Survey contractors map quarries, power lines and farmland from places with no runway. They need an electric survey aeroplane that takes off and lands vertically and flies its survey lines on a wing. One person drives it to the site in an estate car, puts it together on a track and flies several sorties a day, in drizzle and dust. The contractor owns the aircraft and pays for its repairs, so parts that wear or get knocked must be changed in an ordinary workshop.

It must take equipment the contractor already has:
- the battery: six cells, 22.8 V, 22 Ah, 205 x 90 x 65 mm, 2.3 kg;
- the mapping camera: 0.3 kg, body 52 mm square, flange 68 x 52 mm with four M3 holes at 60 x 40 mm, lens 50 mm across, looking straight down.

The maker builds 300 a year. It has machining, sheet-metal, woodworking, laminating, plastics, painting and electronics shops, and buys castings, mouldings, springs, textiles and standard parts from outside.

| Need | Target or limit |
|---|---|
| Payload | 1 kg |
| Mass ready to fly, with the 0.3 kg camera | 8.5 kg at most |
| Survey flight with full payload | 60 min, at no more than 20 m/s |
| Span | 2.5 m at most |
| Largest packed piece | 1.45 x 0.65 x 0.45 m |
| Setting up | one person, no tools |
| Heading from two satellite antennas | at least 0.6 m apart |
| Gusts and pull-ups; landing | 3 g; 2 g |
| Protection | IP53 |
| Price without mapping camera | about 12,000 dollars |

The designer's answer:

**What the aircraft has to lift**

The empty aircraft is budgeted at 5.1 kg. The pack and camera bring it to 7.7 kg. Sheet plastic, printed nylon and plywood will probably overrun that: I estimate 8.3 kg with the camera, or 9.0 kg with the full 1 kg payload. I size everything for 9.4 kg, in case it grows.

- Hover: 9.4 x 9.81 / 4 = 23 N on each of four rotors.
- Pull-up: 3 g gives 277 N of lift, 138 N a side.
- Landing: 2 g gives 184 N on the undercarriage.

**Hovering and cruising want different propellers**

A tail-sitter could hover on its cruise propellers. Two of 15 inches have about a third of the disc area of four 18-inch ones, so hover power would rise 1.7 times. Tilting rotors avoid that but put a moving joint and an actuator in each lift path, which the owner must maintain. I use four fixed lift rotors and a separate pusher. The cost is the drag of four stopped rotors in cruise.

Each 18 x 6.5 inch propeller needs about 270 W at the shaft for 23 N, assuming a figure of merit of 0.65. That is 0.57 N m near 4,500 rpm, against the motor's rated 0.6 N m. At the controller's limit, 1.0 N m at 6,000 rpm, it lifts about 40 N. That margin is for gusts and control.

The rotors stand 632 mm apart across and 803 mm fore and aft, leaving 175 mm between left and right tips. Their middle lies at y 121. The battery sits forward to bring the balance point there, an estimate to be checked on the scales.

**Wing and tail**

A 2.2 m span gives about 0.6 m² of wing. With a lift coefficient of 1.2, the loaded stall is √(2 x 92 / (1.225 x 0.6 x 1.2)) = 14.4 m/s, so it can survey at 18 m/s. At a lift-to-drag ratio of 10 the drag is 9 N. The pusher then needs roughly 0.45 N m of its rated 0.6.

A level tail at the cone's height would lie in the wash of the rear rotors. A V-tail at 33° passes at least 40 mm above their discs and needs only two panels and two servos. The pusher sits behind it. Its tips clear the ground by 75 mm, and a ventral fin ahead of it is the third foot.

**Getting it into a car**

Wings and tail panels plug in. With its arms straight, a wing panel would measure about 0.87 m from cup to cup even with the blades turned along the span, against a packing width of 0.65 m. Detachable arms would add four power connectors to make at every site. I fold the arms outboard along the wing instead, which brings the panel to about 0.99 x 0.46 m.

**A fold without play**

A hinge pin alone would carry 40 N x 0.252 m = 10 N m on a few millimetres of lever, and any wear would let the rotor nod. So the two aluminium knuckles meet face to face, and a sleeve slides 40 mm over both. Its last six turns engage an M26 x 1.5 thread, and its lip pulls the faces together. The sleeve takes the bending, at most about 8,500 / 890 = 10 MPa at its thin end. The pin and a stainless steel link carry only the folded arm, and two disc springs hold it where it is put.

Arms and booms are 20 x 18 mm carbon tube. One rear rotor at full thrust puts 40 N x 0.39 m = 15.6 N m into the boom beside its lead slot, roughly 90 MPa.

**Carrying the wing**

Two carbon joiners cross the fuselage and set the incidence. At 3 g the root moment is about 121 N x 0.47 m = 57 N m. If the main joiner, 15.9 x 13 mm, took it all, it would see 57,000 / 218 = 261 MPa. A single round joiner can't hold the wing's incidence, so a second one stands 85 mm behind.

Further out, a plywood web with carbon caps takes over. The boom's trough cuts away the lower half of the web, so the lower cap starts outboard of it, and a 12 mm carbon tube and the joiner's sleeve carry the load across. Two toggle latches a side pull the root rib onto the fairing with 60 N each, while a blind-mate connector joins power and signals.

**Skins at 300 aircraft a year**

Each aircraft has 14 thin outer skins, 4,200 a year. Glass or carbon laminate would be lighter, but each skin would take hours of hand work, which a 12,000 dollar price does not allow. I form them from ABS sheet, 1 mm on the fuselage and 0.85 mm on the wings, tail and fin. So no skin has an undercut, and fuselage, wings, tail and fin each part on a plane. Glass tape backs the long seams. Sheet of 1.35 and 1.1 mm would put the aircraft at 8.7 kg, over its limit. The thinner sheet saves (1.1 m² x 0.25 mm + 0.4 m² x 0.35 mm) x 1.05 g/cm³ = 0.44 kg.

- **Ribs, webs, bulkheads and trays:** 3 mm plywood, laser-cut, with tabs and halving joints that locate each other.
- **Tips, fairings, root ribs and control surfaces:** sintered nylon, because their hollows and bosses would need costly tools for one or two of each per aircraft. Each hollow has an opening for the powder.
- **Motor cups:** investment-cast A356, 1,200 a year, as seats for the hot motors. Their covers are moulded in glass-filled nylon.
- **Battery hatch frame:** moulded ABS.
- **Knuckles and sleeves:** turned 6061, anodised.
- **Legs:** 7075 strip, 24 x 5 mm. At 2 g each takes about 81 N, 126 mm out from its support: 10,200 / 100 = 102 MPa.

**Control surfaces**

Full dynamic pressure at 25 m/s on an aileron is 383 Pa x 0.0165 m² = 6.3 N. At half its chord that is 0.14 N m, against the servo's 0.25 continuous and 0.7 at stall. The ruddervators are smaller. Servo arm and horn are both 16 mm, so the linkage is one to one.

**Power and leads**

Hover draws about 56 A. All five motors at their limits draw 4 x 33 + 45 = 177 A, which the autopilot must limit to seconds, as the pack's fuse is rated 150 A. Each wing has its own dual controller beside the boom, so two supply leads cross the root instead of six phases. The phases run through boom, fold and arm, with silicone grommets in the knuckles and slack for the folding. The pack's plug is the isolator. A latching switch on each outer wing disables all the controllers. On the nose a hand would reach between the front propellers; here it stays about 280 mm clear of the nearest disc. Pressed in, the switch grounds the enable line, which crosses the root anyway. The controllers hold that line up themselves, so a contact lost in flight stops no motor. On the ground a lost contact could leave that wing's rotors live, so the autopilot reads the line too and ends all throttle signals while it is down. The handset shows this, and nobody reaches in before it does.

**Building it and opening it again**

Trays, spar cheeks and four of the bulkheads are built into a deck outside and bonded into the lower shell, then the upper shell closes over them. Each wing is built onto its sleeves and boom before its skins close.

Drives, legs, battery and most electronics come out again without cutting a bond. The battery leaves through a sprung hatch, and the mapping camera through the belly with four screws. Receiver, radio and pusher controller come down on one belly hatch. The pusher draws out of the tail on a plug held by three screws. Wing controllers and servos unscrew from below, lift motors from their cups. Four screws hold each wing tip.

**Check against the brief**

- Payload 1 kg: to be tested. The rotors need 0.57 N m against 0.6 rated, on an assumed figure of merit, so the margin is thin.
- Mass 8.5 kg: not shown. My estimate of 8.7 - 0.44 = 8.3 kg leaves only 0.2 kg for its error and the changes below, and the budget is 7.7 kg. The overrun comes from formed ABS, nylon and plywood instead of laminate. The finished aircraft is to be weighed; above 8.5 kg, the nylon parts must be lightened.
- 60 min at up to 20 m/s: to be tested. 80% of 502 Wh, less 42 Wh for hover, over about 300 W gives 72 min at 18 m/s.
- Span: met, 2.2 m of 2.5 m.
- Packed size: met. The fuselage is the largest piece at 1.28 x 0.56 x 0.37 m, with the pusher propeller turned level, against 1.45 x 0.65 x 0.45 m.
- No tools: missed in part. Latches, sprung catches and hand-turned sleeves need none, but whether hand-tight sleeves hold the faces shut at 10 N m has to be worked out, and whether they stay tight under vibration is to be tested. Each also needs a sprung thumb catch against unscrewing, as a loose arm brings the aircraft down. The catch's teeth, its spring and how it rides over the turning rim have to be worked out. One person: not shown; it depends on whether the fuselage stands with only one wing on, still to be worked out.
- Antenna spacing: met, 700 mm against 600 mm.
- Battery and camera: both fit. The hatch leaves 96 mm for the 90 mm pack, and the payload plate has the camera's 60 x 40 mm holes. Whether the contractor's pack has the QS8 plug, 150 A fuse and cell protection must be asked of the buyer.
- 3 g: to be tested. The joiner's 261 MPa must be checked against its maker's strength, the bonded ribs and webs are not proven, nor that the thin skins don't buckle.
- 2 g landing: to be tested. The legs have ample margin: with all 184 N on one, 232 MPa against about 500 MPa yield. The bonded fin and leg bulkheads need a drop test.
- IP53: missed for dust. Gaskets, grommets, meshes on the cooling inlets and the air outlet, and rubber plugs in the drains, pulled after a wet flight, serve it, but the servo arms' slots and the joints of the screwed wing tips, belly hatch, bay cover, servo covers and speed controllers are open. The joints need a strip of tape, the slots brush strips; how the bristles close round an arm without loading its servo has to be worked out. Spray and dust are then to be tested, and the cooling behind the meshes measured.
- Workshop repair: missed in part. Motors, servos, legs, latches, wing tips and electronics come out, but the fin is bonded on, the control surfaces sit between bonded pins, the stop switches' nuts lie inside the closed wings, the connectors at the wing and tail roots and in the motor cups are glued in, and the tail catches are part of bonded ribs. The fin must be screwed on and both hinge pins of each control surface made to draw back. Each switch's nut must be bonded under the skin, and its lead given slack and a small plug, so that the switch unscrews from above. How the fin's screws are reached from outside the closed tail cone, and the pins through the closed skins, has to be worked out; the drop test then covers the screwed fin. Connectors and tail catches must be screwed in; how, and how a knocked arm parts from its leads, is also open.
- Price: not costed; the parts list must be priced before release. Formed skins, laser-cut plywood and tool-free printed parts serve it.

**Open points**

The model below still lacks these changes:

- Sleeve catches: hold up the first flight and the release.
- Brush strips, tape on the open joints, screwed fin, connectors and tail catches, hinge pins, arms that part from their leads, and the stop switches' bonded nuts and plugs: hold up the release only.

design.py (build123d, millimetres) builds the pieces and their assembly, and ends with product, the parts list, where each made piece names the folder of its shop programs. Its other words: bodies: what moves as one, the first standing still; joins: how the copies of a body hold; joints: a tree, each at 0 in the pose drawn; stops: copies that meet at the end of a range; loops: pins that close a linkage; cables: drawn only; order: each copy with the way it comes from, and how far; show: about six seconds of the product at work; yearly: how many are made in a year; spec: the ratings, loads, sizes and flows of such a product; drives: what moves each axis; tools: tool points with their payload; balances: it walks, flies, swims or balances. Part 1 of 5:

FILE: design.py
import math
from functools import cache
from itertools import accumulate

from build123d import *


SIDES = (1, -1)  # left, right
BOND = 0.15  # glue line
SEAM = 0.08  # each formed half stands this far off its parting plane
PLY = 3  # ribs, webs, bulkheads and trays
PRINT_WALL = 0.8
TAPPING_PILOT = 1.7  # for 2.2 mm tapping screws
TRIM_R = 1.5  # corner that the router leaves
TAPE_T, TAPE_LAP = 0.4, 7  # glass tape behind the butt seams: its thickness, and its lap on each half
PEG_D, PEG_HOLE = 3, 3.05  # the pins and screws that clock the carbon tubes

# ---- Fuselage: its own frame has the parting plane at z = 0
POD_HEIGHT, POD_PITCH = 247.5, 1.2
POD_WALL, POD_DRAFT = 1.0, 0.026
POD_ROOM = POD_WALL + BOND
NOSE_Y, TAIL_END_Y = -362, 834
POD_ROWS = [  # y, half width, top, bottom, fullness
    (-365, 7, 7, 7, 2), (NOSE_Y, 11, 11, 11, 2), (-345, 28, 23, 25, 2.1), (-315, 47, 38, 43, 2.25), (-270, 64, 55, 60, 2.4),
    (-200, 77, 72, 79, 2.4), (-100, 83, 84, 94, 2.4), (0, 82, 85, 98, 2.4), (120, 77, 78, 95, 2.4), (240, 67, 67, 84, 2.4),
    (380, 54, 52, 65, 2.3), (520, 43, 39, 49, 2.2), (650, 32, 29, 35, 2.1), (TAIL_END_Y, 20, 20, 20, 2), (838, 19.8, 19.8, 19.8, 2)]
POD_STATIONS = [POD_ROWS[0][0] + (POD_ROWS[-1][0] - POD_ROWS[0][0]) * (k / 30) ** 1.8 for k in range(31)]
GNSS_SEATS = [(-313, 46), (387, 54.5)]  # y, height of the seat
GNSS_FLARE = [(14.5, 0), (15.3, -3), (17.5, -7.5), (22, -14.5), (26, -24)]
BATTERY_HATCH = [(53, 86, 10), (53, -205, 60), (24, -282, 16)]  # half width, y, corner radius
CENTRE_HATCH = [(36, 366, 6), (46, 146, 6)]
BELLY_HATCH = [(29.5, 505, 6), (29.5, 251, 6)]
HATCH_GAP, LEDGE, FRAME_LAP, FRAME_T, FRAME_EAR, BELLY_FRAME_T = 0.4, 5, 6, 3, 4.65, 1.5
GASKET_EDGES, GASKET_T, GASKET_GROOVE, GASKET_PLAY = (-1.2, -3.7), 3, 2.1, 0.2  # soft foam, squeezed by 25 to 35%
HATCH_RIB_X, HATCH_RIB_YS, HATCH_RIB = 40, (-212, 74), (2, 13)
HATCH_SCREWS = [(s * x, y) for x, y in ((36, 155), (26, 357)) for s in SIDES]
BELLY_SCREWS = [(s * x, y) for x, y in ((20, 257), (24, 323), (20, 499)) for s in SIDES]
BOLT_Y, BOLT_DEPTH, BOLT_TRAVEL, BOLT_KNOB_Y, BOLT_D, BOLT_TIP, BOLT_KNOB = -250, 8, 8, 10, 5, -33.2, 4
BOLT_SLOT = (BOLT_KNOB_Y - 6, BOLT_KNOB_Y + BOLT_TRAVEL + 3.5)
BOLT_SCREWS = [(s * 8, y) for y in (-4, -20) for s in SIDES]
TONGUE_X, TONGUE_W = 20, 14
NOSE_FORMER_Y, FRONT_BULKHEAD_Y, MAIN_BULKHEAD_Y, REAR_BULKHEAD_Y, BOOM_BULKHEAD_Y = -318, -276, 95, 240, 520
BATTERY_DECK, PAYLOAD_DECK, AVIONICS_DECK = -40, -52, -8  # top faces
TAB_W, TAB_PLAY = 30, 0.15
CHEEK_X, CHEEK_TABS = 44, (-30, 15)
BATTERY, BATTERY_Y, STRAP_YS, STRAP_W, STRAP_T = (90, 205, 65), -165, (-220, -110), 20, 1.5  # the pack's place sets the balance at 29% of the mean chord
STOP_Y, STOP_H = BATTERY_Y + BATTERY[1] / 2 + 0.5, 8
BOARD, BOARD_CORNER, BOARD_Y, BOARD_POST = (94, 86, 2.0), 3, 49, 8
BOARD_HOLES = [(s * 43, y) for s in SIDES for y in (27, -39)]
INLET, INLET_Y, INLET_PITCH, INLET_HOLE = (31, 15), 1, 15, 7  # the pack's QS8 socket on the board
MOTOR_OUTLETS, OUTLET_PITCH = [(x, 31) for x in (-22, 0, 22)], 11  # XT90
RAIL_XS, RAIL_Y, SENSE_AT = {"5V": -29.5, "6V_R": -8.5, "6V_L": 12.5, "12V": 33.5}, -38, (-41, 8)  # each rail's converter and socket
CAMERA_Y, CAMERA_BODY, CAMERA_FLANGE, LENS_D, CAMERA_BAY = 165, 52, 68, 50, (72, 58)
CAMERA_SCREWS = [(s * 30, t * 20) for s in SIDES for t in SIDES]
AUTOPILOT_Y, PUSHER_ESC_Y, COMPASS_AT = 305, 450, (27, 2)
RECEIVER_SEAT, RADIO_SEAT = (290, -64), (363, -55)  # y, z; on the belly hatch
AIRSPEED_AT, STATIC_AT = (7, -31), (-226, -17)  # x, z on the front bulkhead; y, z on the flanks
UNIT_SCREWS = [(s * 14, t * 18) for s in SIDES for t in SIDES]
PAD, PAD_SPOTS = (10, 12, 5), [(s * 16, t * 21) for s in SIDES for t in SIDES]
NOSE_CAMERA, LENS_RING = 19, (14, 1, 15.5, 1.4)  # the ring's bore and cord, its groove's diameter and width
NOSE_CAMERA_ENDS = (-49, -13)  # its body's back and shoulder, from the bezel's seat
CLIP, CLIP_ROOT, CLIP_PLAY, CLIP_BARB, CLIP_LEAD = (10, 3), 6, 0.3, (0.8, 1), (4, 30)  # the bezel's spring arm: width, thickness; its barb: depth, land; lead-in: length, angle
PITOT_Z, PITOT_TIP_Y, PITOT_D, PITOT_LENGTH = -30, -375, 3, 70
STUD_YS, STUD_H, DRAIN_YS = (-292, -264), 10, (-282, -20, 50, 230, 530)
AERIAL_YS, AERIAL_Z, AERIAL_KNEE, SMA_D, SMA_HOLE = (78, 218), -34, 13.5, 6.35, 6.5  # SMA, 1/4-36
LEG_Y, LEG_W, LEG_T, LEG_SEAT = 26, 24, 5, -80
LEG_BAR, LEG_BAR_TAB, SOLE = (62, 6), 54, 1.5  # the bar's length and thickness, its tabs' width; rubber under the foot
LEG_ROOT_X, LEG_KNEE_X, LEG_FOOT_X, LEG_SLOPE, LEG_BEND_R, LEG_BOW_R = 1, 50, 157, 47, 8 * LEG_T, 110
LEG_SCREWS, LEG_HOLE, LEG_SLOT = (8, 19), 4.5, (43, 60)
LEG_BULKHEAD_YS = (LEG_Y - LEG_W / 2 - BOND - PLY, LEG_Y + LEG_W / 2 + BOND)
FIN_HEIGHT, FIN_NOSE, FIN_TAIL, FIN_SPIGOT = 218, (633, 737), 771, 14  # leading edge at the top and at the floor
FIN_PEG_D, FIN_PEG_Z, FIN_PEG_LENGTH = 6, -57, 48
MOTOR_PCD = 25  # four M3, the usual outrunner pattern
MOTOR_SCREWS = [(MOTOR_PCD / 2 * math.cos(a), MOTOR_PCD / 2 * math.sin(a)) for a in (math.pi / 4 + k * math.pi / 2 for k in range(4))]
BULLET_D, LEAD_HOLES = 5.9, [(MOTOR_PCD / 2, 0), (-MOTOR_PCD / 2, 0), (0, MOTOR_PCD / 2)]  # the phases' sockets in the firewall: x, z
PUSHER_Y, PUSHER_LENGTH, PUSHER_HUB, PUSHER_ANGLE = 833, 49, 11, 25.5
FIREWALL_FLANGE, FIREWALL_SPIGOT, FIREWALL_BORE = (36, 2), (33, 8), 16  # diameter, length
FIREWALL_T = FIREWALL_FLANGE[1] + FIREWALL_SPIGOT[1]
TAIL_RING_YS, TAIL_RING_ROOM, RING_SCREW_Y, RING_SCREW_ANGLES = (802, PUSHER_Y - FIREWALL_FLANGE[1]), POD_ROOM + 0.25, 827, (-64, 0, 64)  # from straight down

# ---- Wing: its own frame has the root leading edge on y = 0 and the chord plane at z = 0
WING_ORIGIN, INCIDENCE = (0, 3, 277), 2
ROOT_X, SKIN_END_X, ROOT_CHORD, SWEEP = 118, 1020, 310, 0.081
WING_PLAN = (ROOT_X, SKIN_END_X, -0.1, ROOT_CHORD + 0.3)  # a skin is trimmed to this
SKIN_WALL, EDGE_T = 0.85, 0.7  # EDGE_T: half of the trailing edge
SKIN_ROOM = SKIN_WALL + BOND
WING_FOIL = {1: (0.22, 0.27, 0.25), -1: (0.12, 0.05, 0.06)}  # class-shape weights, upper and lower
TAIL_FOIL = {1: (0.14, 0.125, 0.14), -1: (0.14, 0.125, 0.14)}
TIP_ROWS = [(1038, 80, 310, 0), (1056, 95, 310, 0.5), (1072, 117, 312, 2.5), (1084, 146, 315, 7), (1094, 188, 319, 14), (1100, 245, 322, 20)]  # x, leading edge, trailing edge, rise
FAIRING_ROWS = [(117.8, 0, 0, 1, 1), (105, 0, 0, 1, 1), (94, 2, 1, 1.01, 1.04), (84, 8, 4, 1.04, 1.15), (74, 20, 12, 1.09, 1.3), (62, 32, 30, 1.16, 1.4), (48, 40, 62, 1.24, 1.4)]  # x, longer ahead, longer behind, fuller above, fuller below
JOINERS = [(115, 15, 16, 560), (200, 7, 10, 440)]  # y, z, diameter, length
SLEEVE_ENDS, JOINER_PLAY = (420, 301), 0.1
PLUG_AT, PLUG, PLUG_SEAL, SEAL_T, SEAL_RECESS = (160, 9), (36, 13), 3, 2, 1.2
LATCH_YS, LATCH_X, POCKET_DEPTH, POCKET_FLOOR, POCKET_RIM = (60, 240), 122, 10.5, (96, 155, 24), (91, 163, 37)  # pocket: from x, to x, width
LATCH_SCREWS, CATCH_SCREWS = (-8, -17), [(20, s * 4.5) for s in SIDES]
LATCH_PIVOT_Z, BAIL_Z, BAIL_D, CATCH_X = 5.4, 3.6, 1.8, 13.2
VENT_X, VENT_Y, VENT_LENGTH, VENT_W, VENT_DEPTH = 84, 100, 38, 16, 5
WEB_Y, WEB_SPAN = 127.5, (128, 1008)
CAP, CAP_SPANS = (8, 1), {1: (WEB_SPAN[0], 905), -1: (335, 905)}  # carbon strips on the web; the lower one starts beyond the boom
AILERON_SPAN, AILERON_HINGE, AILERON_NOSE_R, AILERON_TRAVEL = (532, 908), (266, 6.7), 3.9, 20
AILERON_SPAR, AILERON_SPAR_AT, AILERON_SPAR_X = (8, 7), (274, 3.3), 545
END_GAP, SHROUD = 0.8, 3.4  # beside a control surface; skin edge ahead of its hinge
TIP_SCREWS, SWITCH_AT, SWITCH_D = (1016, (120, 240)), (680, 160), 12  # x and both y of the tip's screws; the stop switch, out of reach of the rotors
RIB_XS = {"Inner boom rib": 298, "Outer boom rib": 331, "Sleeve rib": SLEEVE_ENDS[0] - PLY, "Servo rib": AILERON_SPAN[0] - END_GAP - PLY, "Middle rib": 720, "Outer rib": AILERON_SPAN[1] + END_GAP}
SPAR_AT, SPAR_D, SPAR_BORE, SPAR_SPAN = (96, 12), 12, 10, (ROOT_X + 1.2, RIB_XS["Servo rib"] + PLY)  # carries the outer wing across the boom
ESC_AT, ESC_BODY, ESC_FLANGE, ESC_FRAME_T, ESC_BLOCK = (225, 162), (64, 36, 13), (77, 39, 2), 4, (20, 10)  # ESC_BLOCK carries the sockets
ESC_SCREWS = [(s * 35.5, t * 14) for s in SIDES for t in SIDES]
SERVO_X, HORN_R, ROD_LENGTH, ROD_D, HINGE_PIN = 546, 16, 76, 2, (2, 16)
HORN_T, FINE_HOLE, HINGE_BORE = 2, 2.05, 13  # FINE_HOLE: for the hinge pins and the ball links' screws
BALL_X, BALL_D, BALL_W, BALL_SHANK, ROD_THREAD = -7.5, 4.8, 5, (8, 17), 8  # BALL_SHANK: its thread, from the ball's centre
ROD_ENDS = (BALL_SHANK[1] - ROD_THREAD + 1.5, ROD_LENGTH - BALL_SHANK[1] + ROD_THREAD - 1.5)
SERVO_LUGS, M2_INSERT = [(15, -26.5), (15, 10.5)], 3  # hole for an M2 insert
SERVO_BAY, COVER_GAP, COVER_FLOOR = (-6.5, 31.5, -32.5, 16.5), 0.3, 2  # about the servo's axis; COVER_FLOOR: under the screws' heads

# ---- Tail: its own frame has x along the panel, from the fuselage's axis
DIHEDRAL, TAIL_ROOT_X = 33, 40
TAIL_ROWS = [(36, 646, 826), (110, 660, 827), (180, 674, 828), (245, 689, 829), (285, 701, 830), (312, 715, 830), (332, 733, 831), (346, 757, 832), (354, 784, 833), (359, 812, 834)]  # x, leading edge, trailing edge
STUB_ROWS = [(39.8, 0, 0, 1), (33, 3, 1, 1.08), (25, 14, 3, 1.3), (14, 24, 4, 1.55)]  # x, longer ahead, longer behind, fuller
RUDDER_SPAN, RUDDER_HINGE, RUDDER_NOSE_R, RUDDER_TRAVEL = (48, 272), (795, 0), 4.3, 25
TAIL_RODS, TAIL_ROD_X = [(676, 5, 48), (745, 8, 282)], 9  # y, diameter, length
TAIL_PLUG_Y, TAIL_CATCH_Y, TAIL_SERVO_X, BUTTON_X, BUTTON_LENGTH, BUTTON_DROP, COLLAR_T = 695, 720, 62, 33.5, 6.2, 1.8, 1.2
LEAF_Z, LEAF_T, BARB_Z, BUTTON_BOSS_Z = 4, 2.2, 5.1, 7  # the catch's top, thickness and barb

# ---- Booms and arms
BOOM_X, BOOM_Z, TUBE_D, TUBE_BORE, NACELLE_R, BOOM_PEG_Y = 316, 266, 20, 18, 13, 107
FOLD_FACE_Y = {-1: -29, 1: 356}  # front, rear
ARM_REACH = {-1: 255, 1: 170}  # fold pin to rotor
PIN_OFFSET, PIN_SETBACK, PIN_D, LINK_T, LINK_W, LINK_PINS = 8.75, 3.4, 3, 3.8, 5.8, (4.5, 10.5)
PIN_SEAT, LINK_HOLES, NOSE_RELIEF = PIN_D - 0.02, [(x, PIN_D + 0.1) for x in (-PIN_SETBACK, *LINK_PINS)], 0.03
PILOT_D, KNUCKLE_BORE, SOCKET_D, SPOT_D, SPOT_Z = 24.2, 12, 20.2, 5, 6
FOLD_DISC, FOLD_DISC_ROOM = (6, 3.2, 0.3, 0.45), 0.55  # disc spring: diameter, bore, thickness, height; what two of them add to the slot
BOOM_KNUCKLE, BOOM_SOCKET, BOOM_SCREW_X, BOOM_SLOT = 31, 17, 27.5, 9.5
ARM_KNUCKLE, ARM_SOCKET, ARM_SLOT, ARM_PEG_X = 38, 20, 16, 28
SIDE_HOLES, SIDE_HOLE = (7, 12), (2, 3)  # along the arm knuckle; diameter, depth
LOCK_THREAD, LOCK_PITCH, LOCK_THREAD_SPAN, LOCK_RELIEF = 26, 1.5, (10, 21.5), 3  # M26 x 1.5
LOCK_MALE, LOCK_FEMALE = (25.92, 24.05), (24.45, 26.1)  # crest and root as they are cut, 6g and 6H
SLEEVE_LENGTH, SLEEVE_D, SLEEVE_END_D, SLEEVE_GRIP, SLEEVE_BORE, SLEEVE_LIP, SLEEVE_THREAD, SLEEVE_PARKED = 62, 31, 27.5, 20, 24.35, 5, 12, 21
RELIEF_D, SLEEVE_RELIEF_D = 23.9, 26.4
LIP_BORE, RING_CORD, RING_GROOVE = 20.3, 1.5, (22.6, 2)
CUP_ROWS = [(-72, 12.2, 12.2, 12.2, 2), (-58, 12.6, 12.2, 12.2, 2), (-46, 14.8, 11.6, 11.6, 2.1), (-36, 20.5, 10, 10.4, 2.3), (-26, 27, 9, 10, 2.5), (-14, 31.5, 8.5, 9.8, 2.6),
            (0, 33, 8.4, 9.6, 2.6), (14, 30, 8, 9, 2.6), (24, 22.6, 7, 7.4, 2.4), (30, 13.7, 5, 5, 2.2), (32.7, 4.5, 2, 2, 2)]  # x, half width, top, bottom, fullness
CUP_WALL, CUP_SOCKET, MOTOR_SEAT, CUP_FLOOR = 1.3, 20, 1, 3  # CUP_FLOOR: under the screws' heads
CUP_NECK_X, CUP_SCREW_XS, CUP_KEEL = CUP_ROWS[0][0] + CUP_SOCKET + 2, (-66, -57), 13.4  # the closed socket ends at the neck
MOTOR_PLUG, MOTOR_PLUG_AT = (18, 7, 8), (-38, -2)  # width, height and length of each half; x, z of their faces
LIFT_MOTOR_D, LIFT_MOTOR_H, PROP_HUB, PROP_SCREW_PITCH = 57, 27, 7, 12
LIFT_BLADE = [(9, 19, 0, 6.4), (20, 19, 7, 5.5), (36, 27, 17, 4.2), (55, 40, 20, 3.6), (75, 43, 19, 3.2), (110, 38, 14, 2.8), (150, 30, 10.5, 2.2), (190, 23, 8.3, 1.7), (220, 17, 7, 1.3), (228.5, 11, 6.6, 1)]  # radius, chord, angle, thickness
PUSHER_BLADE = [(7, 14, 0, 9.5), (20, 14, 22, 7.5), (38, 24, 34, 5), (58, 35, 33, 4.2), (85, 34, 26, 3.4), (120, 28, 19, 2.6), (155, 21, 15, 1.9), (182, 16, 12.5, 1.4), (190.5, 12, 12, 1)]

POD = Pos(0, 0, POD_HEIGHT) * Rot(POD_PITCH, 0, 0)
WING = Pos(WING_ORIGIN) * Rot(-INCIDENCE, 0, 0)
TAIL = {s: POD * Rot(0, -s * DIHEDRAL, 0) for s in SIDES}
WING_IN_POD = POD.inverse() * WING
BOOM_IN_WING = WING.inverse() * Pos(BOOM_X, 0, BOOM_Z)
FIN = Pos(0, 0, FIN_HEIGHT) * Rot(0, 90, 0)
ARMS = [(s, e) for e in (-1, 1) for s in SIDES]  # front left, front right, rear left, rear right
LOW = (Align.CENTER, Align.CENTER, Align.MIN)


# ================================================================ Shapes that several pieces share
def at(place, *point):
    """A point of a local frame in the frame around it."""
    return (place * Pos(*point)).position


def way(place, *direction):
    return at(place, *direction) - place.position


def frame(origin, x_dir, y_dir):
    return Location(Plane(origin, x_dir=x_dir, z_dir=Vector(x_dir).cross(Vector(y_dir))))


def block(x0, x1, y0, y1, z0, z1):
    return Solid.make_box(x1 - x0, y1 - y0, z1 - z0, Plane((x0, y0, z0)))


def rod(d, start, direction, length):
    return Solid.make_cylinder(d / 2, length, Plane(start, z_dir=direction))


def post(d, x, y, z, length):
    """A drafted round from z, d across at its far end; downward if the length is negative."""
    return Solid.make_cone(d / 2 + abs(length) * math.tan(math.radians(1)), d / 2, abs(length), Plane((x, y, z), z_dir=(0, 0, math.copysign(1, length))))


def curve(points):
    return Edge.make_spline([Vector(p) for p in points], parameters=list(range(len(points))))


def closed(*runs):
    """A wire through runs of points: a spline along each run, straight lines between them."""
    edges = []
    for run, after in zip(runs, (*runs[1:], runs[0])):
        if len(run) > 1:
            edges.append(curve(run))
        if (Vector(run[-1]) - Vector(after[0])).length > 1e-6:
            edges.append(Edge.make_line(run[-1], after[0]))
    return Wire(edges)


def between(rows, x):
    """The row at x, on smooth curves through the given rows."""
    k = min(max(sum(r[0] <= x for r in rows) - 1, 0), len(rows) - 2)
    h = rows[k + 1][0] - rows[k][0]
    t = (x - rows[k][0]) / h

    def slope(i, c):
        a, b = rows[max(i - 1, 0)], rows[min(i + 1, len(rows) - 1)]
        if i in (0, len(rows) - 1):
            return (b[c] - a[c]) / (b[0] - a[0])
        before, after = rows[i][0] - a[0], b[0] - rows[i][0]
        return ((rows[i][c] - a[c]) / before * after + (b[c] - rows[i][c]) / after * before) / (before + after)

    return [(1 + 2 * t) * (1 - t) ** 2 * rows[k][c] + t * (1 - t) ** 2 * h * slope(k, c) + t * t * (3 - 2 * t) * rows[k + 1][c] + t * t * (t - 1) * h * slope(k + 1, c) for c in range(1, len(rows[0]))]


def inside(rows, x, wall):
    """Half width, top, bottom and fullness of a body at x, a wall's thickness under its skin."""
    row, ahead = between(rows, x), between(rows, x + 0.1)
    return [v - wall * math.hypot(1, (a - v) * 10) for v, a in zip(row[:3], ahead)] + [row[3]]


def arch(half, high, n, draft=0.0, steps=16):
    """Half a superellipse, from +half over high to -half."""
    points = []
    for k in range(steps + 1):
        c, s = math.cos(k * math.pi / steps), abs(math.sin(k * math.pi / steps))
        r = (abs(c) ** n + s ** n) ** (-1 / n)
        points.append(((half - draft * abs(high) * s * r) * c * r, high * s * r))
    return points


def pod_arch(y, side, wall):
    half, top, bottom, n = inside(POD_ROWS, y, wall)
    return arch(half, top if side > 0 else -bottom, n, POD_DRAFT)


def pod_x(y, z, wall=0.0):
    half, top, bottom, n = inside(POD_ROWS, y, wall)
    return (half - POD_DRAFT * abs(z)) * max(1 - (abs(z) / (top if z > 0 else bottom)) ** n, 0) ** (1 / n)


def pod_z(x, y, side=1, wall=0.0):
    low, high = 0, 110
    for _ in range(24):
        z = (low + high) / 2
        low, high = (z, high) if pod_x(y, side * z, wall) > abs(x) else (low, z)
    return side * low


def pod_seat(x, y, side=1):
    """A frame on the fuselage's skin, its z pointing out."""
    z = pod_z(x, y, side)
    across, along = Vector(2, 0, pod_z(x + 1, y, side) - pod_z(x - 1, y, side)), Vector(0, 2, pod_z(x, y + 1, side) - pod_z(x, y - 1, side))
    return Location(Plane((x, y, z), x_dir=across, z_dir=across.cross(along) * side))


def flank_seat(y, z, side=-1):
    """A frame on the fuselage's flank, the right one unless told, its z pointing out and its x down."""
    out = Vector(2 * side, pod_x(y - 1, z) - pod_x(y + 1, z), pod_x(y, z - 1) - pod_x(y, z + 1)).normalized()
    return Location(Plane((side * pod_x(y, z), y, z), x_dir=out * out.Z - Vector(0, 0, 1), z_dir=out))


@cache
def pod_half(side, wall=0.0, y0=None, y1=None):
    """The fuselage above or below its parting plane, and a little past it."""
    ys = POD_STATIONS if y0 is None else [y0 + (y1 - y0) * k / 10 for k in range(11)]
    wires = []
    for y in ys:
        points = pod_arch(y, side, wall)
        past = -points[8][1] * math.pi / 16
        wide = points[0][0] + POD_DRAFT * abs(past)
        wires.append(closed([(x, y, z) for x, z in [(wide, past), *points, (-wide, past)]]))
    return Solid.make_loft(wires)


def pod_section(y, thickness=PLY):
    """The face that fits inside both shells from y to y + thickness."""
    y = min((y, y + thickness), key=lambda v: between(POD_ROWS, v)[0])
    return Face(closed(pod_arch(y, 1, POD_ROOM), pod_arch(y, -1, POD_ROOM)[::-1]))


def tape_line(y0, y1):
    """Half the width that a frame from y0 to y1 leaves between the seam tapes."""
    return min(pod_x(y, TAPE_LAP, POD_ROOM + TAPE_T) for y in (y0, y1)) - 0.1


def gnss_boss(y, z, wall=0.0):
    flare = [(r - min(0.85 + 0.25 * k, 1.3) * wall, 0, z + h - wall * (k == 0)) for k, (r, h) in enumerate(GNSS_FLARE)]
    return Pos(0, y, 0) * Solid.revolve(Face(closed([(0, 0, flare[0][2])], flare, [(0, 0, flare[-1][2])])), 360, Axis.Z).rotate(Axis.Z, 90)


def hatch_plan(corners, grow=0.0):
    with BuildSketch() as plan:
        ring = [*corners[::-1], *((-x, y, r) for x, y, r in corners)]
        Polygon(*[c[:2] for c in ring], align=None)
        for x, y, r in ring:
            fillet(plan.vertices().sort_by_distance((x, y, 0))[0], r)
        if grow:
            offset(amount=grow)
    return plan.sketch.face()


def hatch_side(corners):
    return -1 if corners is BELLY_HATCH else 1


def hatch_prism(corners, grow=0.0):
    return Solid.extrude(Pos(0, 0, 15 * hatch_side(corners)) * hatch_plan(corners, grow), (0, 0, 90 * hatch_side(corners)))


def hatch_zone(corners, wall=0.0):
    return pod_half(hatch_side(corners), wall)


def foil_z(y, chord, weights, depth=None, wall=0.0):
    """Height of an aerofoil's side over its chord line, y behind the nose, a wall's thickness under the skin."""
    def skin(v):
        t = min(max(v / chord, 0), 1)
        return (depth or chord) * math.sqrt(t) * (1 - t) * (weights[0] * (1 - t) ** 2 + 2 * weights[1] * t * (1 - t) + weights[2] * t * t) + EDGE_T * t

    return min(skin(y - wall * math.cos(k * math.pi / 60)) - wall * math.sin(k * math.pi / 60) for k in range(61)) if wall else skin(y)


def foil_side(x, nose, tail, side, foil, wall=0.0, end=None, depth=None, rise=0.0):
    """Points along one side of an aerofoil, from its nose to y = end; a core that ends short has a blunt nose too."""
    start, core = wall, bool(wall and end)
    while core and foil_z(start, tail - nose, foil[side], depth, wall) < 0.4:
        start += 0.05
    ys = [start + ((end or tail) - nose - start) * ((k + core) ** 2 - core) / ((14 + core) ** 2 - core) for k in range(15)]
    return [(x, nose + y, rise + side * foil_z(y, tail - nose, foil[side], depth, wall) * (core or k > 0)) for k, y in enumerate(ys)]


def foil_wire(x, nose, tail, foil, wall=0.0, end=None, depths=(None, None), rise=0.0):
    return closed(foil_side(x, nose, tail, 1, foil, wall, end, depths[0], rise), foil_side(x, nose, tail, -1, foil, wall, end, depths[1], rise)[::-1])


def half_foil_wire(x, nose, tail, side, foil, wall):
    """One side of an aerofoil, closed a little past the chord plane."""
    points, past = foil_side(x, nose, tail, side, foil, wall), -side * (3 + wall)
    return closed(points, [(x, tail + 0.2 - wall, past)], [(x, nose - 0.2 + wall, past)])


def wing_nose(x):
    return (x - ROOT_X) * SWEEP


def wing_z(x, y, side, wall=0.0):
    return side * foil_z(y - wing_nose(x), ROOT_CHORD - wing_nose(x), WING_FOIL[side], wall=wall)


def tail_z(x, y, side, wall=0.0):
    nose, tail = between(TAIL_ROWS, x)
    return side * foil_z(y - nose, tail - nose, TAIL_FOIL[side], wall=wall)


def wing_seat(x, y, side, wall=0.0, reach=20):
    """A frame that lies on the wing's skin, tilted with it along the chord."""
    a, b = wing_z(x, y - reach, side, wall), wing_z(x, y + reach, side, wall)
    return Pos(x, y, (a + b) / 2) * Rot(math.degrees(math.atan2(b - a, 2 * reach)), 0, 0)


def wing_room(x0, x1, wall, end):
    """What fits between the wing's skins, clear of their seams."""
    return Solid.make_loft([foil_wire(x, wing_nose(x), ROOT_CHORD, WING_FOIL, wall, end) for x in (x0, x1)], True) & block(x0 - 1, x1 + 1, wing_nose(x0) + wall + 1.8, end + 1, -20, 40)


def nacelle(r, y0, y1):
    """The trough round a boom: half round below, drafted walls above."""
    with BuildPart() as trough:
        with BuildSketch(Plane.XZ.offset(-y0)):
            Circle(r)
            Polygon((-r, 0), (r, 0), (r + 0.6, 15), (-r - 0.6, 15), align=None)
        extrude(amount=y0 - y1)
    return BOOM_IN_WING * trough.part


@cache
def wing_half(side, wall=0.0):
    """The wing above or below its chord plane, with the boom's fairing, running a little past the skin's edges."""
    def blade(depth):
        return Solid.make_loft([half_foil_wire(x, wing_nose(x), ROOT_CHORD, side, WING_FOIL, depth) for x in (ROOT_X - past, SKIN_END_X + past)], True)

    def fairing(depth):
        return BOOM_IN_WING * rod(2 * (NACELLE_R - depth), (0, 200, 0), (0, 1, 0), 115 + past) if side > 0 else nacelle(NACELLE_R - depth, 2 - past, 315 + past)

    past = 4 + wall
    with BuildPart() as half:
        add([blade(wall), fairing(wall)])
        if wall and side < 0:
            add(blade(0.7 * wall) & fairing(0.7 * wall) & block(0, 400, 35, ROOT_CHORD - 12, -30, 0))  # the sheet thins over the trough's edges
    return half.part


def along_nose(rows, steps):
    """Rows at even steps along the leading edge, each with the stretch that the sweep gives a wall there."""
    run = [0, *accumulate(math.dist(a[:2], b[:2]) for a, b in zip(rows, rows[1:]))]
    rows = [(s, *row) for s, row in zip(run, rows)]
    for k in range(steps + 1):
        row, ahead = between(rows, run[-1] * k / steps), between(rows, run[-1] * k / steps + 0.1)
        yield *row, min(math.hypot(1, (ahead[1] - row[1]) / (ahead[0] - row[0])), 3)


@cache
def tail_half(side, wall=0.0):
    """A tail panel on one side of its chord plane."""
    return Solid.make_loft([half_foil_wire(x, nose + wall * (swept - 1), tail, side, TAIL_FOIL, wall) for x, nose, tail, swept in along_nose(TAIL_ROWS, 18)])


def beyond(side, x0, x1, y0, y1):
    """What lies on one side of a parting plane."""
    return block(x0, x1, y0, y1, *sorted((side * SEAM, side * 150)))


def window(x0, x1, y0, y1, radius=TRIM_R):
    with BuildSketch() as plan:
        with Locations(((x0 + x1) / 2, (y0 + y1) / 2)):
            RectangleRounded(x1 - x0, y1 - y0, radius)
    return plan.sketch.face()


def through(face):
    return Solid.extrude(Pos(0, 0, -120) * face, (0, 0, 240))


def other_hand(part):
    with BuildPart() as twin:
        add(part.mirror(Plane.YZ))
    return twin.part


def latch_seat(y):
    return wing_seat(ROOT_X, y, 1, reach=12) * Pos(-ROOT_X, 0, -POCKET_DEPTH)


def latch_pocket(y, grow=0.0):
    rise = (POCKET_DEPTH + 4) / POCKET_DEPTH
    top = [f + (r - f) * rise for f, r in zip(POCKET_FLOOR, POCKET_RIM)]
    return latch_seat(y) * Solid.make_loft([Pos(0, 0, z) * window(a - grow, b + grow, -w / 2 - grow, w / 2 + grow, 4 + grow).outer_wire() for (a, b, w), z in ((POCKET_FLOOR, -1.5 * grow), (top, POCKET_DEPTH + 4))], True)


BOLT_SEAT, AERIAL_SEATS = pod_seat(0, BOLT_Y), [flank_seat(y, AERIAL_Z) for y in AERIAL_YS]
STATIC_SEATS, SWITCH_SEAT = [flank_seat(*STATIC_AT, s) for s in SIDES], wing_seat(*SWITCH_AT, 1, reach=1) * Pos(0, 0, 0.05)
TIP_SEATS = {side: [wing_seat(TIP_SCREWS[0], y, side, reach=1) * Rot(90 - 90 * side, 0, 0) * Pos(0, 0, 0.08) for y in TIP_SCREWS[1]] for side in SIDES}
PUSHER_ESC_SEAT = pod_seat(0, PUSHER_ESC_Y, -1) * Rot(180, 0, 90)
RING_SCREW_SEATS = [Pos(0, RING_SCREW_Y, 0) * Rot(0, 180 + a, 0) for a in RING_SCREW_ANGLES]
ESC_SEAT = wing_seat(*ESC_AT, -1, SKIN_ROOM, 25)
SERVO_Y = AILERON_HINGE[0] - ROD_LENGTH
SERVO_SEAT = wing_seat(SERVO_X + 30, SERVO_Y - 8, -1, SKIN_ROOM, 26) * Pos(-30, 8, 0)  # underside of the servo's mount
LUG_HEIGHT, LUG_T = 4, 3
SERVO_Z = at(SERVO_SEAT, 0, 0, LUG_HEIGHT + LUG_T / 2).Z
SERVO_AXIS = (AILERON_HINGE[0] - math.sqrt(ROD_LENGTH ** 2 - (AILERON_HINGE[1] - SERVO_Z) ** 2), SERVO_Z)
SERVO = Pos(SERVO_X, *SERVO_AXIS) * Rot(SERVO_SEAT.orientation.X, 0, 0)
TAIL_SERVO = Pos(TAIL_SERVO_X, RUDDER_HINGE[0] - ROD_LENGTH, 0)


# ================================================================ Fuselage
def upper_shell_windows():
    return [hatch_plan(BATTERY_HATCH), hatch_plan(CENTRE_HATCH)]


def camera_bay(grow=0.0):
    """The camera is changed through it from below."""
    x, y = (size / 2 + grow for size in CAMERA_BAY)
    return window(-x, x, CAMERA_Y - y, CAMERA_Y + y, 4 + grow)


def air_outlet(grow=0.0):
    """Lets the cooling air out, ahead of the tail ring."""
    return window(-10 - grow, 10 + grow, TAIL_RING_YS[0] - 26 - grow, TAIL_RING_YS[0] - 1 + grow, 6 + grow)


def lower_shell_windows():
    legs = [window(*sorted((s * LEG_SLOT[0], s * LEG_SLOT[1])), LEG_Y - LEG_W / 2 - 1.5, LEG_Y + LEG_W / 2 + 1.5, 3.5) for s in SIDES]
    keyway = window(-LEG_SCREWS[1] - 5, LEG_SCREWS[1] + 5, LEG_Y - 5, LEG_Y + 5, 3.5)  # a key reaches the legs' screws through it
    return [*legs, keyway, camera_bay(), hatch_plan(BELLY_HATCH), air_outlet()]


def shell_holes(side):
    """Drilled holes of a fuselage shell: start outside the skin, direction, diameter, depth."""
    if side < 0:
        holes = [(Vector(0, -352, PITOT_Z), Vector(0, 1, 0), PITOT_D + 0.2, 28), (Vector(0, TAIL_RODS[0][0], -38), Vector(0, 0, 1), FIN_PEG_D + 0.2, 12)]
        holes += [(at(pod_seat(0, y, -1), 0, 0, 1), way(pod_seat(0, y, -1), 0, 0, -1), d, 6) for ys, d in ((STUD_YS, 4.2), (DRAIN_YS, 3)) for y in ys]
        holes += [(at(seat, 0, 0, 22), way(seat, 0, 0, -1), 3.4, 6) for seat in RING_SCREW_SEATS]
        return holes + [(at(seat, 0, 0, 1), way(seat, 0, 0, -1), d, 7) for seats, d in ((AERIAL_SEATS, SMA_HOLE), (STATIC_SEATS, 4.2)) for seat in seats]
    holes = [(Vector(0, y, z + 1), Vector(0, 0, -1), SMA_HOLE, 6) for y, z in GNSS_SEATS]
    for s in SIDES:
        holes += [(at(WING_IN_POD, s * 80, y, z), Vector(-s, 0, 0), d, 30) for y, z, d in (*((y, z, d + 1.5) for y, z, d, _ in JOINERS), (*PLUG_AT, 18))]  # wide of the joiners, which the cheeks locate
        panel = POD.inverse() * TAIL[s]
        holes += [(at(panel, s * 34, y, 0), way(panel, -s, 0, 0), d, 17) for y, d in (*((y, d + 1) for y, d, _ in TAIL_RODS), (TAIL_PLUG_Y, 6))]
    return holes


@cache
def shell_body(side, wall=0.0):
    with BuildPart() as body:
        add(pod_half(side, wall))
        if side > 0:
            add([gnss_boss(y, z, wall) for y, z in GNSS_SEATS])
    return body.part


def shell(side, windows):
    with BuildPart() as skin:
        add(shell_body(side) & beyond(side, -100, 100, NOSE_Y, TAIL_END_Y))
        add(shell_body(side, POD_WALL), mode=Mode.SUBTRACT)
        add([through(w) for w in windows] + [rod(d, start, direction, depth) for start, direction, d, depth in shell_holes(side)], mode=Mode.SUBTRACT)
    return skin.part


def make_upper_shell():
    return shell(1, upper_shell_windows())


def make_lower_shell():
    return shell(-1, lower_shell_windows())


def bolt_slot():
    return window(-2.2, 2.2, *(at(BOLT_SEAT, 0, y, 0).Y for y in BOLT_SLOT), 2.1)


def seat_holes(screws, side, d, start):
    """Holes square to the skin, from start outside it."""
    return [rod(d, at(pod_seat(x, y, side), 0, 0, start), way(pod_seat(x, y, side), 0, 0, -1), 8) for x, y in screws]


def hatch_skin(corners):
    return (hatch_prism(corners, -HATCH_GAP) - hatch_zone(corners, POD_WALL)) & hatch_zone(corners)


def bolt_screw_holes():
    return [(at(BOLT_SEAT, x, y, 1), way(BOLT_SEAT, 0, 0, -1), 2.4, 6) for x, y in BOLT_SCREWS]


def make_battery_hatch():
    with BuildPart() as lid:
        add(hatch_skin(BATTERY_HATCH))
        add([through(bolt_slot()), *(rod(d, start, direction, depth) for start, direction, d, depth in bolt_screw_holes())], mode=Mode.SUBTRACT)
    return lid.part


def make_hatch_rib():
    """Two are bonded under the battery hatch, and keep it down on its gasket."""
    (y0, y1), (thick, deep) = HATCH_RIB_YS, HATCH_RIB
    edge = [(y, pod_z(HATCH_RIB_X + thick / 2, y, 1, POD_WALL + BOND / 2)) for y in (y0 + (y1 - y0) * k / 12 for k in range(13))]
    with BuildPart() as rib:
        with BuildSketch():
            add(Face(closed(edge, [(y, z - deep) for y, z in edge[-2:0:-1]])))
        extrude(amount=thick)
    return rib.part


def make_centre_hatch():
    with BuildPart() as lid:
        add(hatch_skin(CENTRE_HATCH))
        add(seat_holes(HATCH_SCREWS, 1, 3.4, 1), mode=Mode.SUBTRACT)
    return lid.part


def unit_posts():
    return [(x, y0 + y, z) for y0, z in (RECEIVER_SEAT, RADIO_SEAT) for x, y in UNIT_SCREWS]


def make_belly_hatch():
    """Comes down with receiver, radio and the pusher's controller on it; the controller's fins stand in the airflow."""
    down, (length, width, _) = (0, 0, -1), ESC_FLANGE
    with BuildPart() as lid:
        add([hatch_skin(BELLY_HATCH), *(rod(8.4, p, down, 20) & hatch_zone(BELLY_HATCH, 0.5) for p in unit_posts())])
        add(PUSHER_ESC_SEAT * Solid.extrude(window(-length / 2 - 1, length / 2 + 1, -width / 2 - 1, width / 2 + 1, 3), (0, 0, 6)))
        add(PUSHER_ESC_SEAT * Solid.extrude(window(-length / 2 - 1, length / 2 + 1, -width / 2 - 1, width / 2 + 1, 3), (0, 0, -2)), mode=Mode.SUBTRACT)
        add(PUSHER_ESC_SEAT * through(window(*(s * (size / 2 + 0.5) for size in ESC_BODY[:2] for s in (-1, 1)), 2)), mode=Mode.SUBTRACT)
        add([PUSHER_ESC_SEAT * rod(M2_INSERT, (x, y, 0), (0, 0, 1), 4.5) for x, y in ESC_SCREWS], mode=Mode.SUBTRACT)
        add([h for x, y, z in unit_posts() for h in (rod(3.4, (x, y, z), down, 20), rod(6.4, (x, y, z - COVER_FLOOR), down, 20))], mode=Mode.SUBTRACT)
        add(seat_holes(BELLY_SCREWS, -1, 3.4, 1), mode=Mode.SUBTRACT)
    return lid.part


def gasket_track(corners, play=0.0):
    """All that lies over the floor of a gasket's groove."""
    outer, inner = GASKET_EDGES
    return hatch_prism(corners, outer + play) - hatch_prism(corners, inner - play) - hatch_zone(corners, POD_ROOM + GASKET_GROOVE)


def hatch_frame(corners, thickness, lugs, hollows):
    """A ledge that is bonded inside the rim of a hatch opening."""
    with BuildPart() as ledge:
        add(hatch_prism(corners, FRAME_LAP) - hatch_prism(corners, -LEDGE) - hatch_zone(corners, POD_ROOM + thickness))
        add(lugs)
        add(hatch_zone(corners, POD_ROOM), mode=Mode.INTERSECT)
        add(hollows, mode=Mode.SUBTRACT)
    return ledge.part


def insert_ears(screws, side):
    """Each reaches from its screw out to the ledge."""
    return [pod_seat(x, y, side) * Solid.extrude(window(*sorted((math.copysign(7, x), -math.copysign(4, x))), -4, 4, 3.9), (0, 0, -POD_ROOM - FRAME_EAR)) for x, y in screws]


def battery_frame_slab():
    """All that lies over the underside of the moulded frame: its drafted ledge, and the keeper for the bolt."""
    outside, opening = (Solid.make_loft([Pos(0, 0, z) * hatch_plan(BATTERY_HATCH, edge + d).outer_wire() for z, d in ((15, -draft), (105, draft))], True) for edge, draft in ((FRAME_LAP, 0.8), (-LEDGE, -0.8)))
    foot = Pos(0, BATTERY_HATCH[-1][1], at(BOLT_SEAT, 0, BOLT_TIP, -BOLT_DEPTH).Z - 4.5)
    keeper = Solid.make_loft([foot * Pos(0, 0, z) * window(-7 - d, 7 + d, -0.5 - d, LEDGE - 0.6 + d, 1).outer_wire() for z, d in ((0, 0), (20, 0.4))], True)
    return outside - opening - hatch_zone(BATTERY_HATCH, POD_ROOM + FRAME_T) + keeper


def keeper_hole():
    return at(BOLT_SEAT, 0, -25, -BOLT_DEPTH - 0.1), way(BOLT_SEAT, 0, -1, 0), BOLT_D + 0.3, 13


def make_battery_hatch_frame():
    start, direction, d, depth = keeper_hole()
    with BuildPart() as ledge:
        add(battery_frame_slab())
        add(hatch_zone(BATTERY_HATCH, POD_ROOM), mode=Mode.INTERSECT)
        add([gasket_track(BATTERY_HATCH, GASKET_PLAY), rod(d, start, direction, depth)], mode=Mode.SUBTRACT)
    return ledge.part


def make_centre_hatch_frame():
    return hatch_frame(CENTRE_HATCH, FRAME_T, insert_ears(HATCH_SCREWS, 1), [gasket_track(CENTRE_HATCH, GASKET_PLAY), *seat_holes(HATCH_SCREWS, 1, 4, -1)])


def make_belly_hatch_frame():
    return hatch_frame(BELLY_HATCH, BELLY_FRAME_T, insert_ears(BELLY_SCREWS, -1), seat_holes(BELLY_SCREWS, -1, 4, -1))


def make_bolt_pad():
    """Seats the flat spring bolt under the curved hatch."""
    with BuildPart() as pad:
        add(BOLT_SEAT * block(-12, 12, -25, 26, -4.5, 0))
        add(hatch_zone(BATTERY_HATCH, POD_ROOM), mode=Mode.INTERSECT)
        add([BOLT_SEAT * rod(2.4, (x, y, 0), (0, 0, -1), 6) for x, y in BOLT_SCREWS], mode=Mode.SUBTRACT)
        add(BOLT_SEAT * through(window(-2.2, 2.2, *BOLT_SLOT, 2)), mode=Mode.SUBTRACT)
    return pad.part


def make_hatch_tongue():
    """Bonded under the battery hatch's rear edge; hooks under the ledge."""
    edge = BATTERY_HATCH[0][1]
    with BuildPart() as tongue:
        add(block(-TONGUE_X, TONGUE_X, edge - 8, edge + 1, 60, 90) & hatch_zone(BATTERY_HATCH, POD_ROOM + FRAME_T + BOND))
        add(block(-TONGUE_X, TONGUE_X, edge - LEDGE - TONGUE_W, edge - LEDGE - 1, 60, 90) & hatch_zone(BATTERY_HATCH, POD_ROOM))
        add(hatch_zone(BATTERY_HATCH, POD_ROOM + FRAME_T + 2), mode=Mode.SUBTRACT)
    return tongue.part


def tab_slot(x, top, upright=False):
    """Sketches the slot that takes the tab of a tray, or of a cheek."""
    with Locations((x, top - PLY / 2 * (not upright))):
        Rectangle(*((PLY + 2 * TAB_PLAY, TAB_W / 2 + 2 * TAB_PLAY) if upright else (TAB_W + 2 * TAB_PLAY, PLY + 2 * TAB_PLAY)), mode=Mode.SUBTRACT)


def bulkhead(y, top, windows, decks=(), cheeks=False, holes=(), slots=()):
    """A plywood frame across the fuselage, cut off at top; windows and slots: width, from z, to z."""
    with BuildPart() as plate:
        with BuildSketch():
            add(pod_section(y))
            with Locations((0, top + 100)):
                Rectangle(200, 200, mode=Mode.SUBTRACT)
            if top > -TAPE_LAP:
                Rectangle(2 * tape_line(y, y + PLY), 220, mode=Mode.INTERSECT)
            for width, z0, z1 in slots:
                with Locations((0, (z0 + z1) / 2)):
                    Rectangle(width + 2 * TAB_PLAY, z1 - z0 + 2 * TAB_PLAY, mode=Mode.SUBTRACT)
            for width, z0, z1 in windows:
                with Locations((0, (z0 + z1) / 2)):
                    RectangleRounded(width, z1 - z0, min(width, z1 - z0) * 0.3, mode=Mode.SUBTRACT)
            for z in decks:
                tab_slot(0, z)
            for x, z in [(s * (CHEEK_X + PLY / 2), z) for s in SIDES for z in CHEEK_TABS if cheeks]:
                tab_slot(x, z, True)
            for x, z, d in holes:
                with Locations((x, z)):
                    Circle(d / 2, mode=Mode.SUBTRACT)
        extrude(amount=PLY)
    return plate.part


def make_nose_former():
    """Holds the pitot tube and the compass; its notch keeps the nose camera upright."""
    return bulkhead(NOSE_FORMER_Y, 14, [], holes=[(0, PITOT_Z, PITOT_D + 0.2)], slots=[(NOSE_CAMERA, -NOSE_CAMERA / 2, 20)])


def make_front_bulkhead():
    return bulkhead(FRONT_BULKHEAD_Y, -22, [], [BATTERY_DECK])


def leg_bulkhead(y, notches=()):
    """One of the two frames that take the leg bar's tabs and wall in the legs' well."""
    return bulkhead(y, BATTERY_DECK - PLY - 0.05, [], holes=notches, slots=[(LEG_BAR_TAB, LEG_SEAT + LEG_T, LEG_SEAT + LEG_T + LEG_BAR[1])])


def make_front_leg_bulkhead():
    return leg_bulkhead(LEG_BULKHEAD_YS[0], [(x, BATTERY_DECK - PLY, 8) for x, _ in BOARD_HOLES[1::2]])


def make_leg_bulkhead():
    return leg_bulkhead(LEG_BULKHEAD_YS[1])


def make_main_bulkhead():
    return bulkhead(MAIN_BULKHEAD_Y, 100, [(76, -33, 62), (70, -82, -50)], [BATTERY_DECK], True, [(s * 62, -18, 16) for s in SIDES])


def make_rear_bulkhead():
    return bulkhead(REAR_BULKHEAD_Y, 36, [(76, -2, 28), (72, -66, -17)], [AVIONICS_DECK], True)


def make_boom_bulkhead():
    return bulkhead(BOOM_BULKHEAD_Y, 100, [(50, -2, 26), (44, -37, -17)], [AVIONICS_DECK])


def tray(y0, y1, top, windows, holes, slots=()):
    """A plywood deck between two bulkheads, bonded to the lower shell; windows and slots: x, y, width, length."""
    y0, y1 = y0 + PLY + 0.05, y1 - 0.05
    edge = [(pod_x(y, top - PLY, POD_ROOM), y) for y in (y0 + (y1 - y0) * k / 16 for k in range(17))]
    with BuildPart() as plate:
        with BuildSketch():
            add(Face(closed(edge, [(-x, y) for x, y in edge[::-1]])))
            with Locations((0, y0), (0, y1)):
                Rectangle(TAB_W, 2 * PLY)
            for x, y, width, length in windows:
                with Locations((x, y)):
                    RectangleRounded(width, length, min(width, length) * 0.25, mode=Mode.SUBTRACT)
            for x, y, width, length in slots:
                with Locations((x, y)):
                    Rectangle(width + 2 * TAB_PLAY, length + 2 * TAB_PLAY, mode=Mode.SUBTRACT)
            for hole in holes:
                with Locations(hole):
                    Circle(1.7, mode=Mode.SUBTRACT)
        extrude(amount=PLY)
    return plate.part


def make_battery_tray():
    straps = [(s * (BATTERY[0] / 2 + 1.5), y, 4, STRAP_W + 3) for s in SIDES for y in STRAP_YS]
    light = [(0, -248, 56, 26), (0, BATTERY_Y, 70, 70), (0, -84, 70, 26), (0, -24, 116, 54), (0, 65, 70, 40), *((s * 56, BATTERY_Y + 10, 12, 40) for s in SIDES)]
    aerial = (-76, AERIAL_YS[0], 24, 20)
    return tray(FRONT_BULKHEAD_Y, MAIN_BULKHEAD_Y, BATTERY_DECK, [*straps, *light, aerial], [(x, BOARD_Y + y) for x, y in BOARD_HOLES], [(0, STOP_Y + PLY / 2, TAB_W, PLY)])


def make_battery_stop():
    with BuildPart() as stop:  # keeps the pack from sliding aft
        with BuildSketch():
            Rectangle(BATTERY[0] - 10, STOP_H, align=(Align.CENTER, Align.MIN))
            Rectangle(TAB_W, 2 * PLY)
        extrude(amount=PLY)
    return stop.part


def make_avionics_tray():
    light = [(s * 39, 300, 24, 90) for s in SIDES] + [(0, AUTOPILOT_Y, 18, 80), (0, 392, 84, 76), (0, 474, 68, 72)]
    return tray(REAR_BULKHEAD_Y, BOOM_BULKHEAD_Y, AVIONICS_DECK, light, [])

def make_spar_cheek():
    """Ties both joiner tubes and the payload plate to the bulkheads."""
    y0, y1 = MAIN_BULKHEAD_Y + PLY + 0.05, REAR_BULKHEAD_Y - 0.05
    with BuildPart() as cheek:
        with BuildSketch():
            Polygon((y0, -61), (y1, -61), (y1, 36), (y0 + 34, 58), (y0, 58), align=None)
            with Locations(*[(y, z) for y in (y0, y1) for z in CHEEK_TABS]):
                Rectangle(2 * PLY, TAB_W / 2)
            for y, z, d in (*((y, z, d + 0.2) for y, z, d, _ in JOINERS), (*PLUG_AT, 24)):
                with Locations(tuple(at(WING_IN_POD, 0, y, z))[1:]):
                    Circle(d / 2, mode=Mode.SUBTRACT)
            with Locations(((y0 + y1) / 2, -17)):
                RectangleRounded(116, 48, 12, mode=Mode.SUBTRACT)
            for y in (-30, 30):
                tab_slot(CAMERA_Y + y, PAYLOAD_DECK)
        extrude(amount=PLY)
    return cheek.part


def make_payload_plate():
    with BuildPart() as plate:
        with BuildSketch():
            Rectangle(2 * CHEEK_X - 0.1, 96)
            with Locations((0, -30), (0, 30)):
                Rectangle(2 * (CHEEK_X + PLY), TAB_W)
            RectangleRounded(CAMERA_BODY + 1, CAMERA_BODY + 1, 3, mode=Mode.SUBTRACT)
            with Locations((0, -37), (0, 37)):
                SlotOverall(66, 11, mode=Mode.SUBTRACT)
            with Locations(*CAMERA_SCREWS):
                Circle(1.5, mode=Mode.SUBTRACT)  # tapped M3
        extrude(amount=PLY)
    return plate.part


def make_bay_cover():
    """Lies flush in the belly round the lens; the screws in its posts also hold the camera."""
    top, ends, down = PAYLOAD_DECK - PLY - 3, (CAMERA_Y - 40, CAMERA_Y + 40), (0, 0, -1)
    posts = [(x, CAMERA_Y + y) for x, y in CAMERA_SCREWS]
    with BuildPart() as cover:
        add(Solid.extrude(Pos(0, 0, top) * camera_bay(-COVER_GAP), (0, 0, -45)) - pod_half(-1, POD_WALL, *ends))
        add([rod(LENS_D + 3, (0, CAMERA_Y, top - 22), down, 20), *(rod(8.6, (*p, top), down, 45) for p in posts)])
        add(pod_half(-1, 0.0, *ends), mode=Mode.INTERSECT)
        add([rod(LENS_D + 0.6, (0, CAMERA_Y, top), down, 45), *(h for p in posts for h in (rod(3.4, (*p, top), down, 45), rod(6.4, (*p, top - COVER_FLOOR), down, 45)))], mode=Mode.SUBTRACT)
    return cover.part


def make_leg_bar():
    with BuildPart() as bar:  # carries the bending from leg to leg; the legs bear on its ends, outboard of their holes
        with BuildSketch():
            Rectangle(LEG_BAR[0], LEG_W)
            Rectangle(LEG_BAR_TAB, LEG_W + 2 * (BOND + PLY))
            with Locations(*[(s * x, 0) for s in SIDES for x in LEG_SCREWS]):
                Circle(2, mode=Mode.SUBTRACT)  # tapped M4
        extrude(amount=LEG_BAR[1])
    return bar.part


def leg_line():
    """Corners of a leg's centre line: root, knee, bow, foot."""
    top, pitch = LEG_SEAT + LEG_T / 2, math.radians(POD_PITCH)
    floor = -(POD_HEIGHT + (LEG_Y - LEG_W / 2) * math.sin(pitch)) / math.cos(pitch)
    return [(LEG_ROOT_X, top), (LEG_KNEE_X, top), (LEG_FOOT_X, top - (LEG_FOOT_X - LEG_KNEE_X) * math.tan(math.radians(LEG_SLOPE))), (LEG_FOOT_X, floor + SOLE)]


def make_leg():
    with BuildPart() as leg:
        with BuildLine(Plane.XZ) as line:
            Polyline(*leg_line())
        path = line.wire()
        for (x, z), radius in zip(leg_line()[1:3], (LEG_BEND_R + LEG_T / 2, LEG_BOW_R)):
            path = path.fillet_2d(radius, [path.vertices().sort_by_distance((x, 0, z))[0]])
        with BuildSketch(Plane.YZ.offset(LEG_ROOT_X)):
            with Locations((0, LEG_SEAT + LEG_T / 2)):
                Rectangle(LEG_W, LEG_T)
        sweep(path=path)
        add([rod(LEG_HOLE, (x, 0, LEG_SEAT - 1), (0, 0, 1), LEG_T + 2) for x in LEG_SCREWS], mode=Mode.SUBTRACT)
    return leg.part


def fin_nose(x):
    return FIN_NOSE[0] + (FIN_NOSE[1] - FIN_NOSE[0]) * x / FIN_HEIGHT


def fin_half(side, wall=0.0):
    """The ventral fin on one side of its chord plane; x runs down to the floor."""
    return Solid.make_loft([half_foil_wire(x, fin_nose(x) + 0.1 * wall, FIN_TAIL, side, TAIL_FOIL, wall) for x in (-4 - wall, FIN_HEIGHT + 4 + wall)], True)


def fin_skin(side):
    with BuildPart() as skin:
        add(fin_half(side) & beyond(side, 0, FIN_HEIGHT, 600, 800))
        add(fin_half(side, SKIN_WALL), mode=Mode.SUBTRACT)
    return skin.part


def make_left_fin_skin():
    return fin_skin(1)


def make_right_fin_skin():
    return fin_skin(-1)


def make_fin_root():
    def blade(x0, x1, wall=0.0, short=0):
        return Solid.make_loft([foil_wire(x, fin_nose(x) + 0.1 * wall, FIN_TAIL, TAIL_FOIL, wall, FIN_TAIL - short) for x in (x0, x1)], True)

    pod, peg = FIN.inverse() * POD, TAIL_RODS[0][0]
    with BuildPart() as root:  # seats the fin on the tail cone
        add([blade(-30, -BOND), blade(-1, FIN_SPIGOT, SKIN_ROOM, 12)])
        add([core - pod * block(-20, 20, peg - 5, peg + 5, -80, 0) for core in (blade(-31, -2, 1.2, 12), blade(-3, FIN_SPIGOT + 1, SKIN_ROOM + 1.1, 24))], mode=Mode.SUBTRACT)
        add([pod * pod_half(-1, -BOND, 600, 790), pod * rod(FIN_PEG_D + 0.2, (0, peg, -80), (0, 0, 1), 60)], mode=Mode.SUBTRACT)
    return root.part


def cone_plug(y0, y1, wall):
    """A length of the tail cone, a wall's thickness under its skin."""
    return Solid.make_loft([closed(*([(x, y, z) for x, z in pod_arch(y, s, wall)[::s]] for s in SIDES)) for y in (y0, y1)], True)


def tail_former(y, d, peg):
    """A ring with the sockets of both tail panels' rods."""
    half, sockets = tape_line(y - 6, y + 6), [(way(Rot(0, -s * DIHEDRAL, 0), s, 0, 0), d) for s in SIDES] + [(Vector(0, 0, -1), FIN_PEG_D)]
    with BuildPart() as former:
        add(cone_plug(y - 6, y + 6, POD_ROOM))
        add((cone_plug(y - 7, y + 7, POD_ROOM + 1.4) & block(1.4 - half, half - 1.4, y - 8, y + 8, -50, 50)).cut(*[rod(size + 3, (0, y, 0), direction, 45) for direction, size in sockets], rod(12, (0, y - 5.5, 0), (0, 1, 0), 11)), mode=Mode.SUBTRACT)
        add([rod(size + 0.2, Vector(0, y, 0) + direction * (TAIL_ROD_X - 1), direction, 40) for direction, size in sockets[:2 + peg]], mode=Mode.SUBTRACT)
        add(block(-half, half, y - 7, y + 7, -50, 50), mode=Mode.INTERSECT)  # flats behind the seam tapes
    return former.part


def make_front_tail_former():
    return tail_former(*TAIL_RODS[0][:2], True)


def make_rear_tail_former():
    return tail_former(*TAIL_RODS[1][:2], False)


def make_tail_ring():
    """Lines the end of the tail cone, and keeps the firewall's heat off the shells."""
    (y0, y1), (d, length) = TAIL_RING_YS, FIREWALL_SPIGOT
    with BuildPart() as ring:
        add(cone_plug(y0, y1, TAIL_RING_ROOM))
        add(Solid.make_cone(d / 2 + 2.3, d / 2 + 0.2, y1 - y0 - length, Plane((0, y0, 0), z_dir=(0, 1, 0))), mode=Mode.SUBTRACT)
        add(rod(d + 0.4, (0, y0, 0), (0, 1, 0), y1 - y0), mode=Mode.SUBTRACT)
        add([seat * rod(3.4, (0, 0, 10), (0, 0, 1), 12) for seat in RING_SCREW_SEATS], mode=Mode.SUBTRACT)
    return ring.part


def firewall_holes():
    """Start, direction and diameter of the holes for the motor's screws, the phases' sockets and the radial screws."""
    axial = [((0, x, y), (1, 0, 0), d) for spots, d in ((MOTOR_SCREWS, 3.4), (LEAD_HOLES, BULLET_D + 0.1)) for x, y in spots]
    seats = [Pos(PUSHER_Y - RING_SCREW_Y, 0, 0) * Rot(180 + a, 0, 0) for a in RING_SCREW_ANGLES]
    return axial, [(at(seat, 0, 0, FIREWALL_SPIGOT[0] / 2), way(seat, 0, 0, -1), 3) for seat in seats]


def make_firewall():
    """A plug in the tail ring, x forward from the motor's seat: thrust bears on its flange, and it draws out with the motor."""
    (flange, step), (spigot, _), (axial, radial) = FIREWALL_FLANGE, FIREWALL_SPIGOT, firewall_holes()
    with BuildPart() as plug:
        add(turned([(0, FIREWALL_BORE), (0, flange), (step, flange), (step, spigot), (FIREWALL_T - 0.5, spigot), (FIREWALL_T, spigot - 1), (FIREWALL_T, FIREWALL_BORE)]))
        add([rod(d, start, direction, FIREWALL_T) for start, direction, d in axial + radial], mode=Mode.SUBTRACT)
    return plug.part
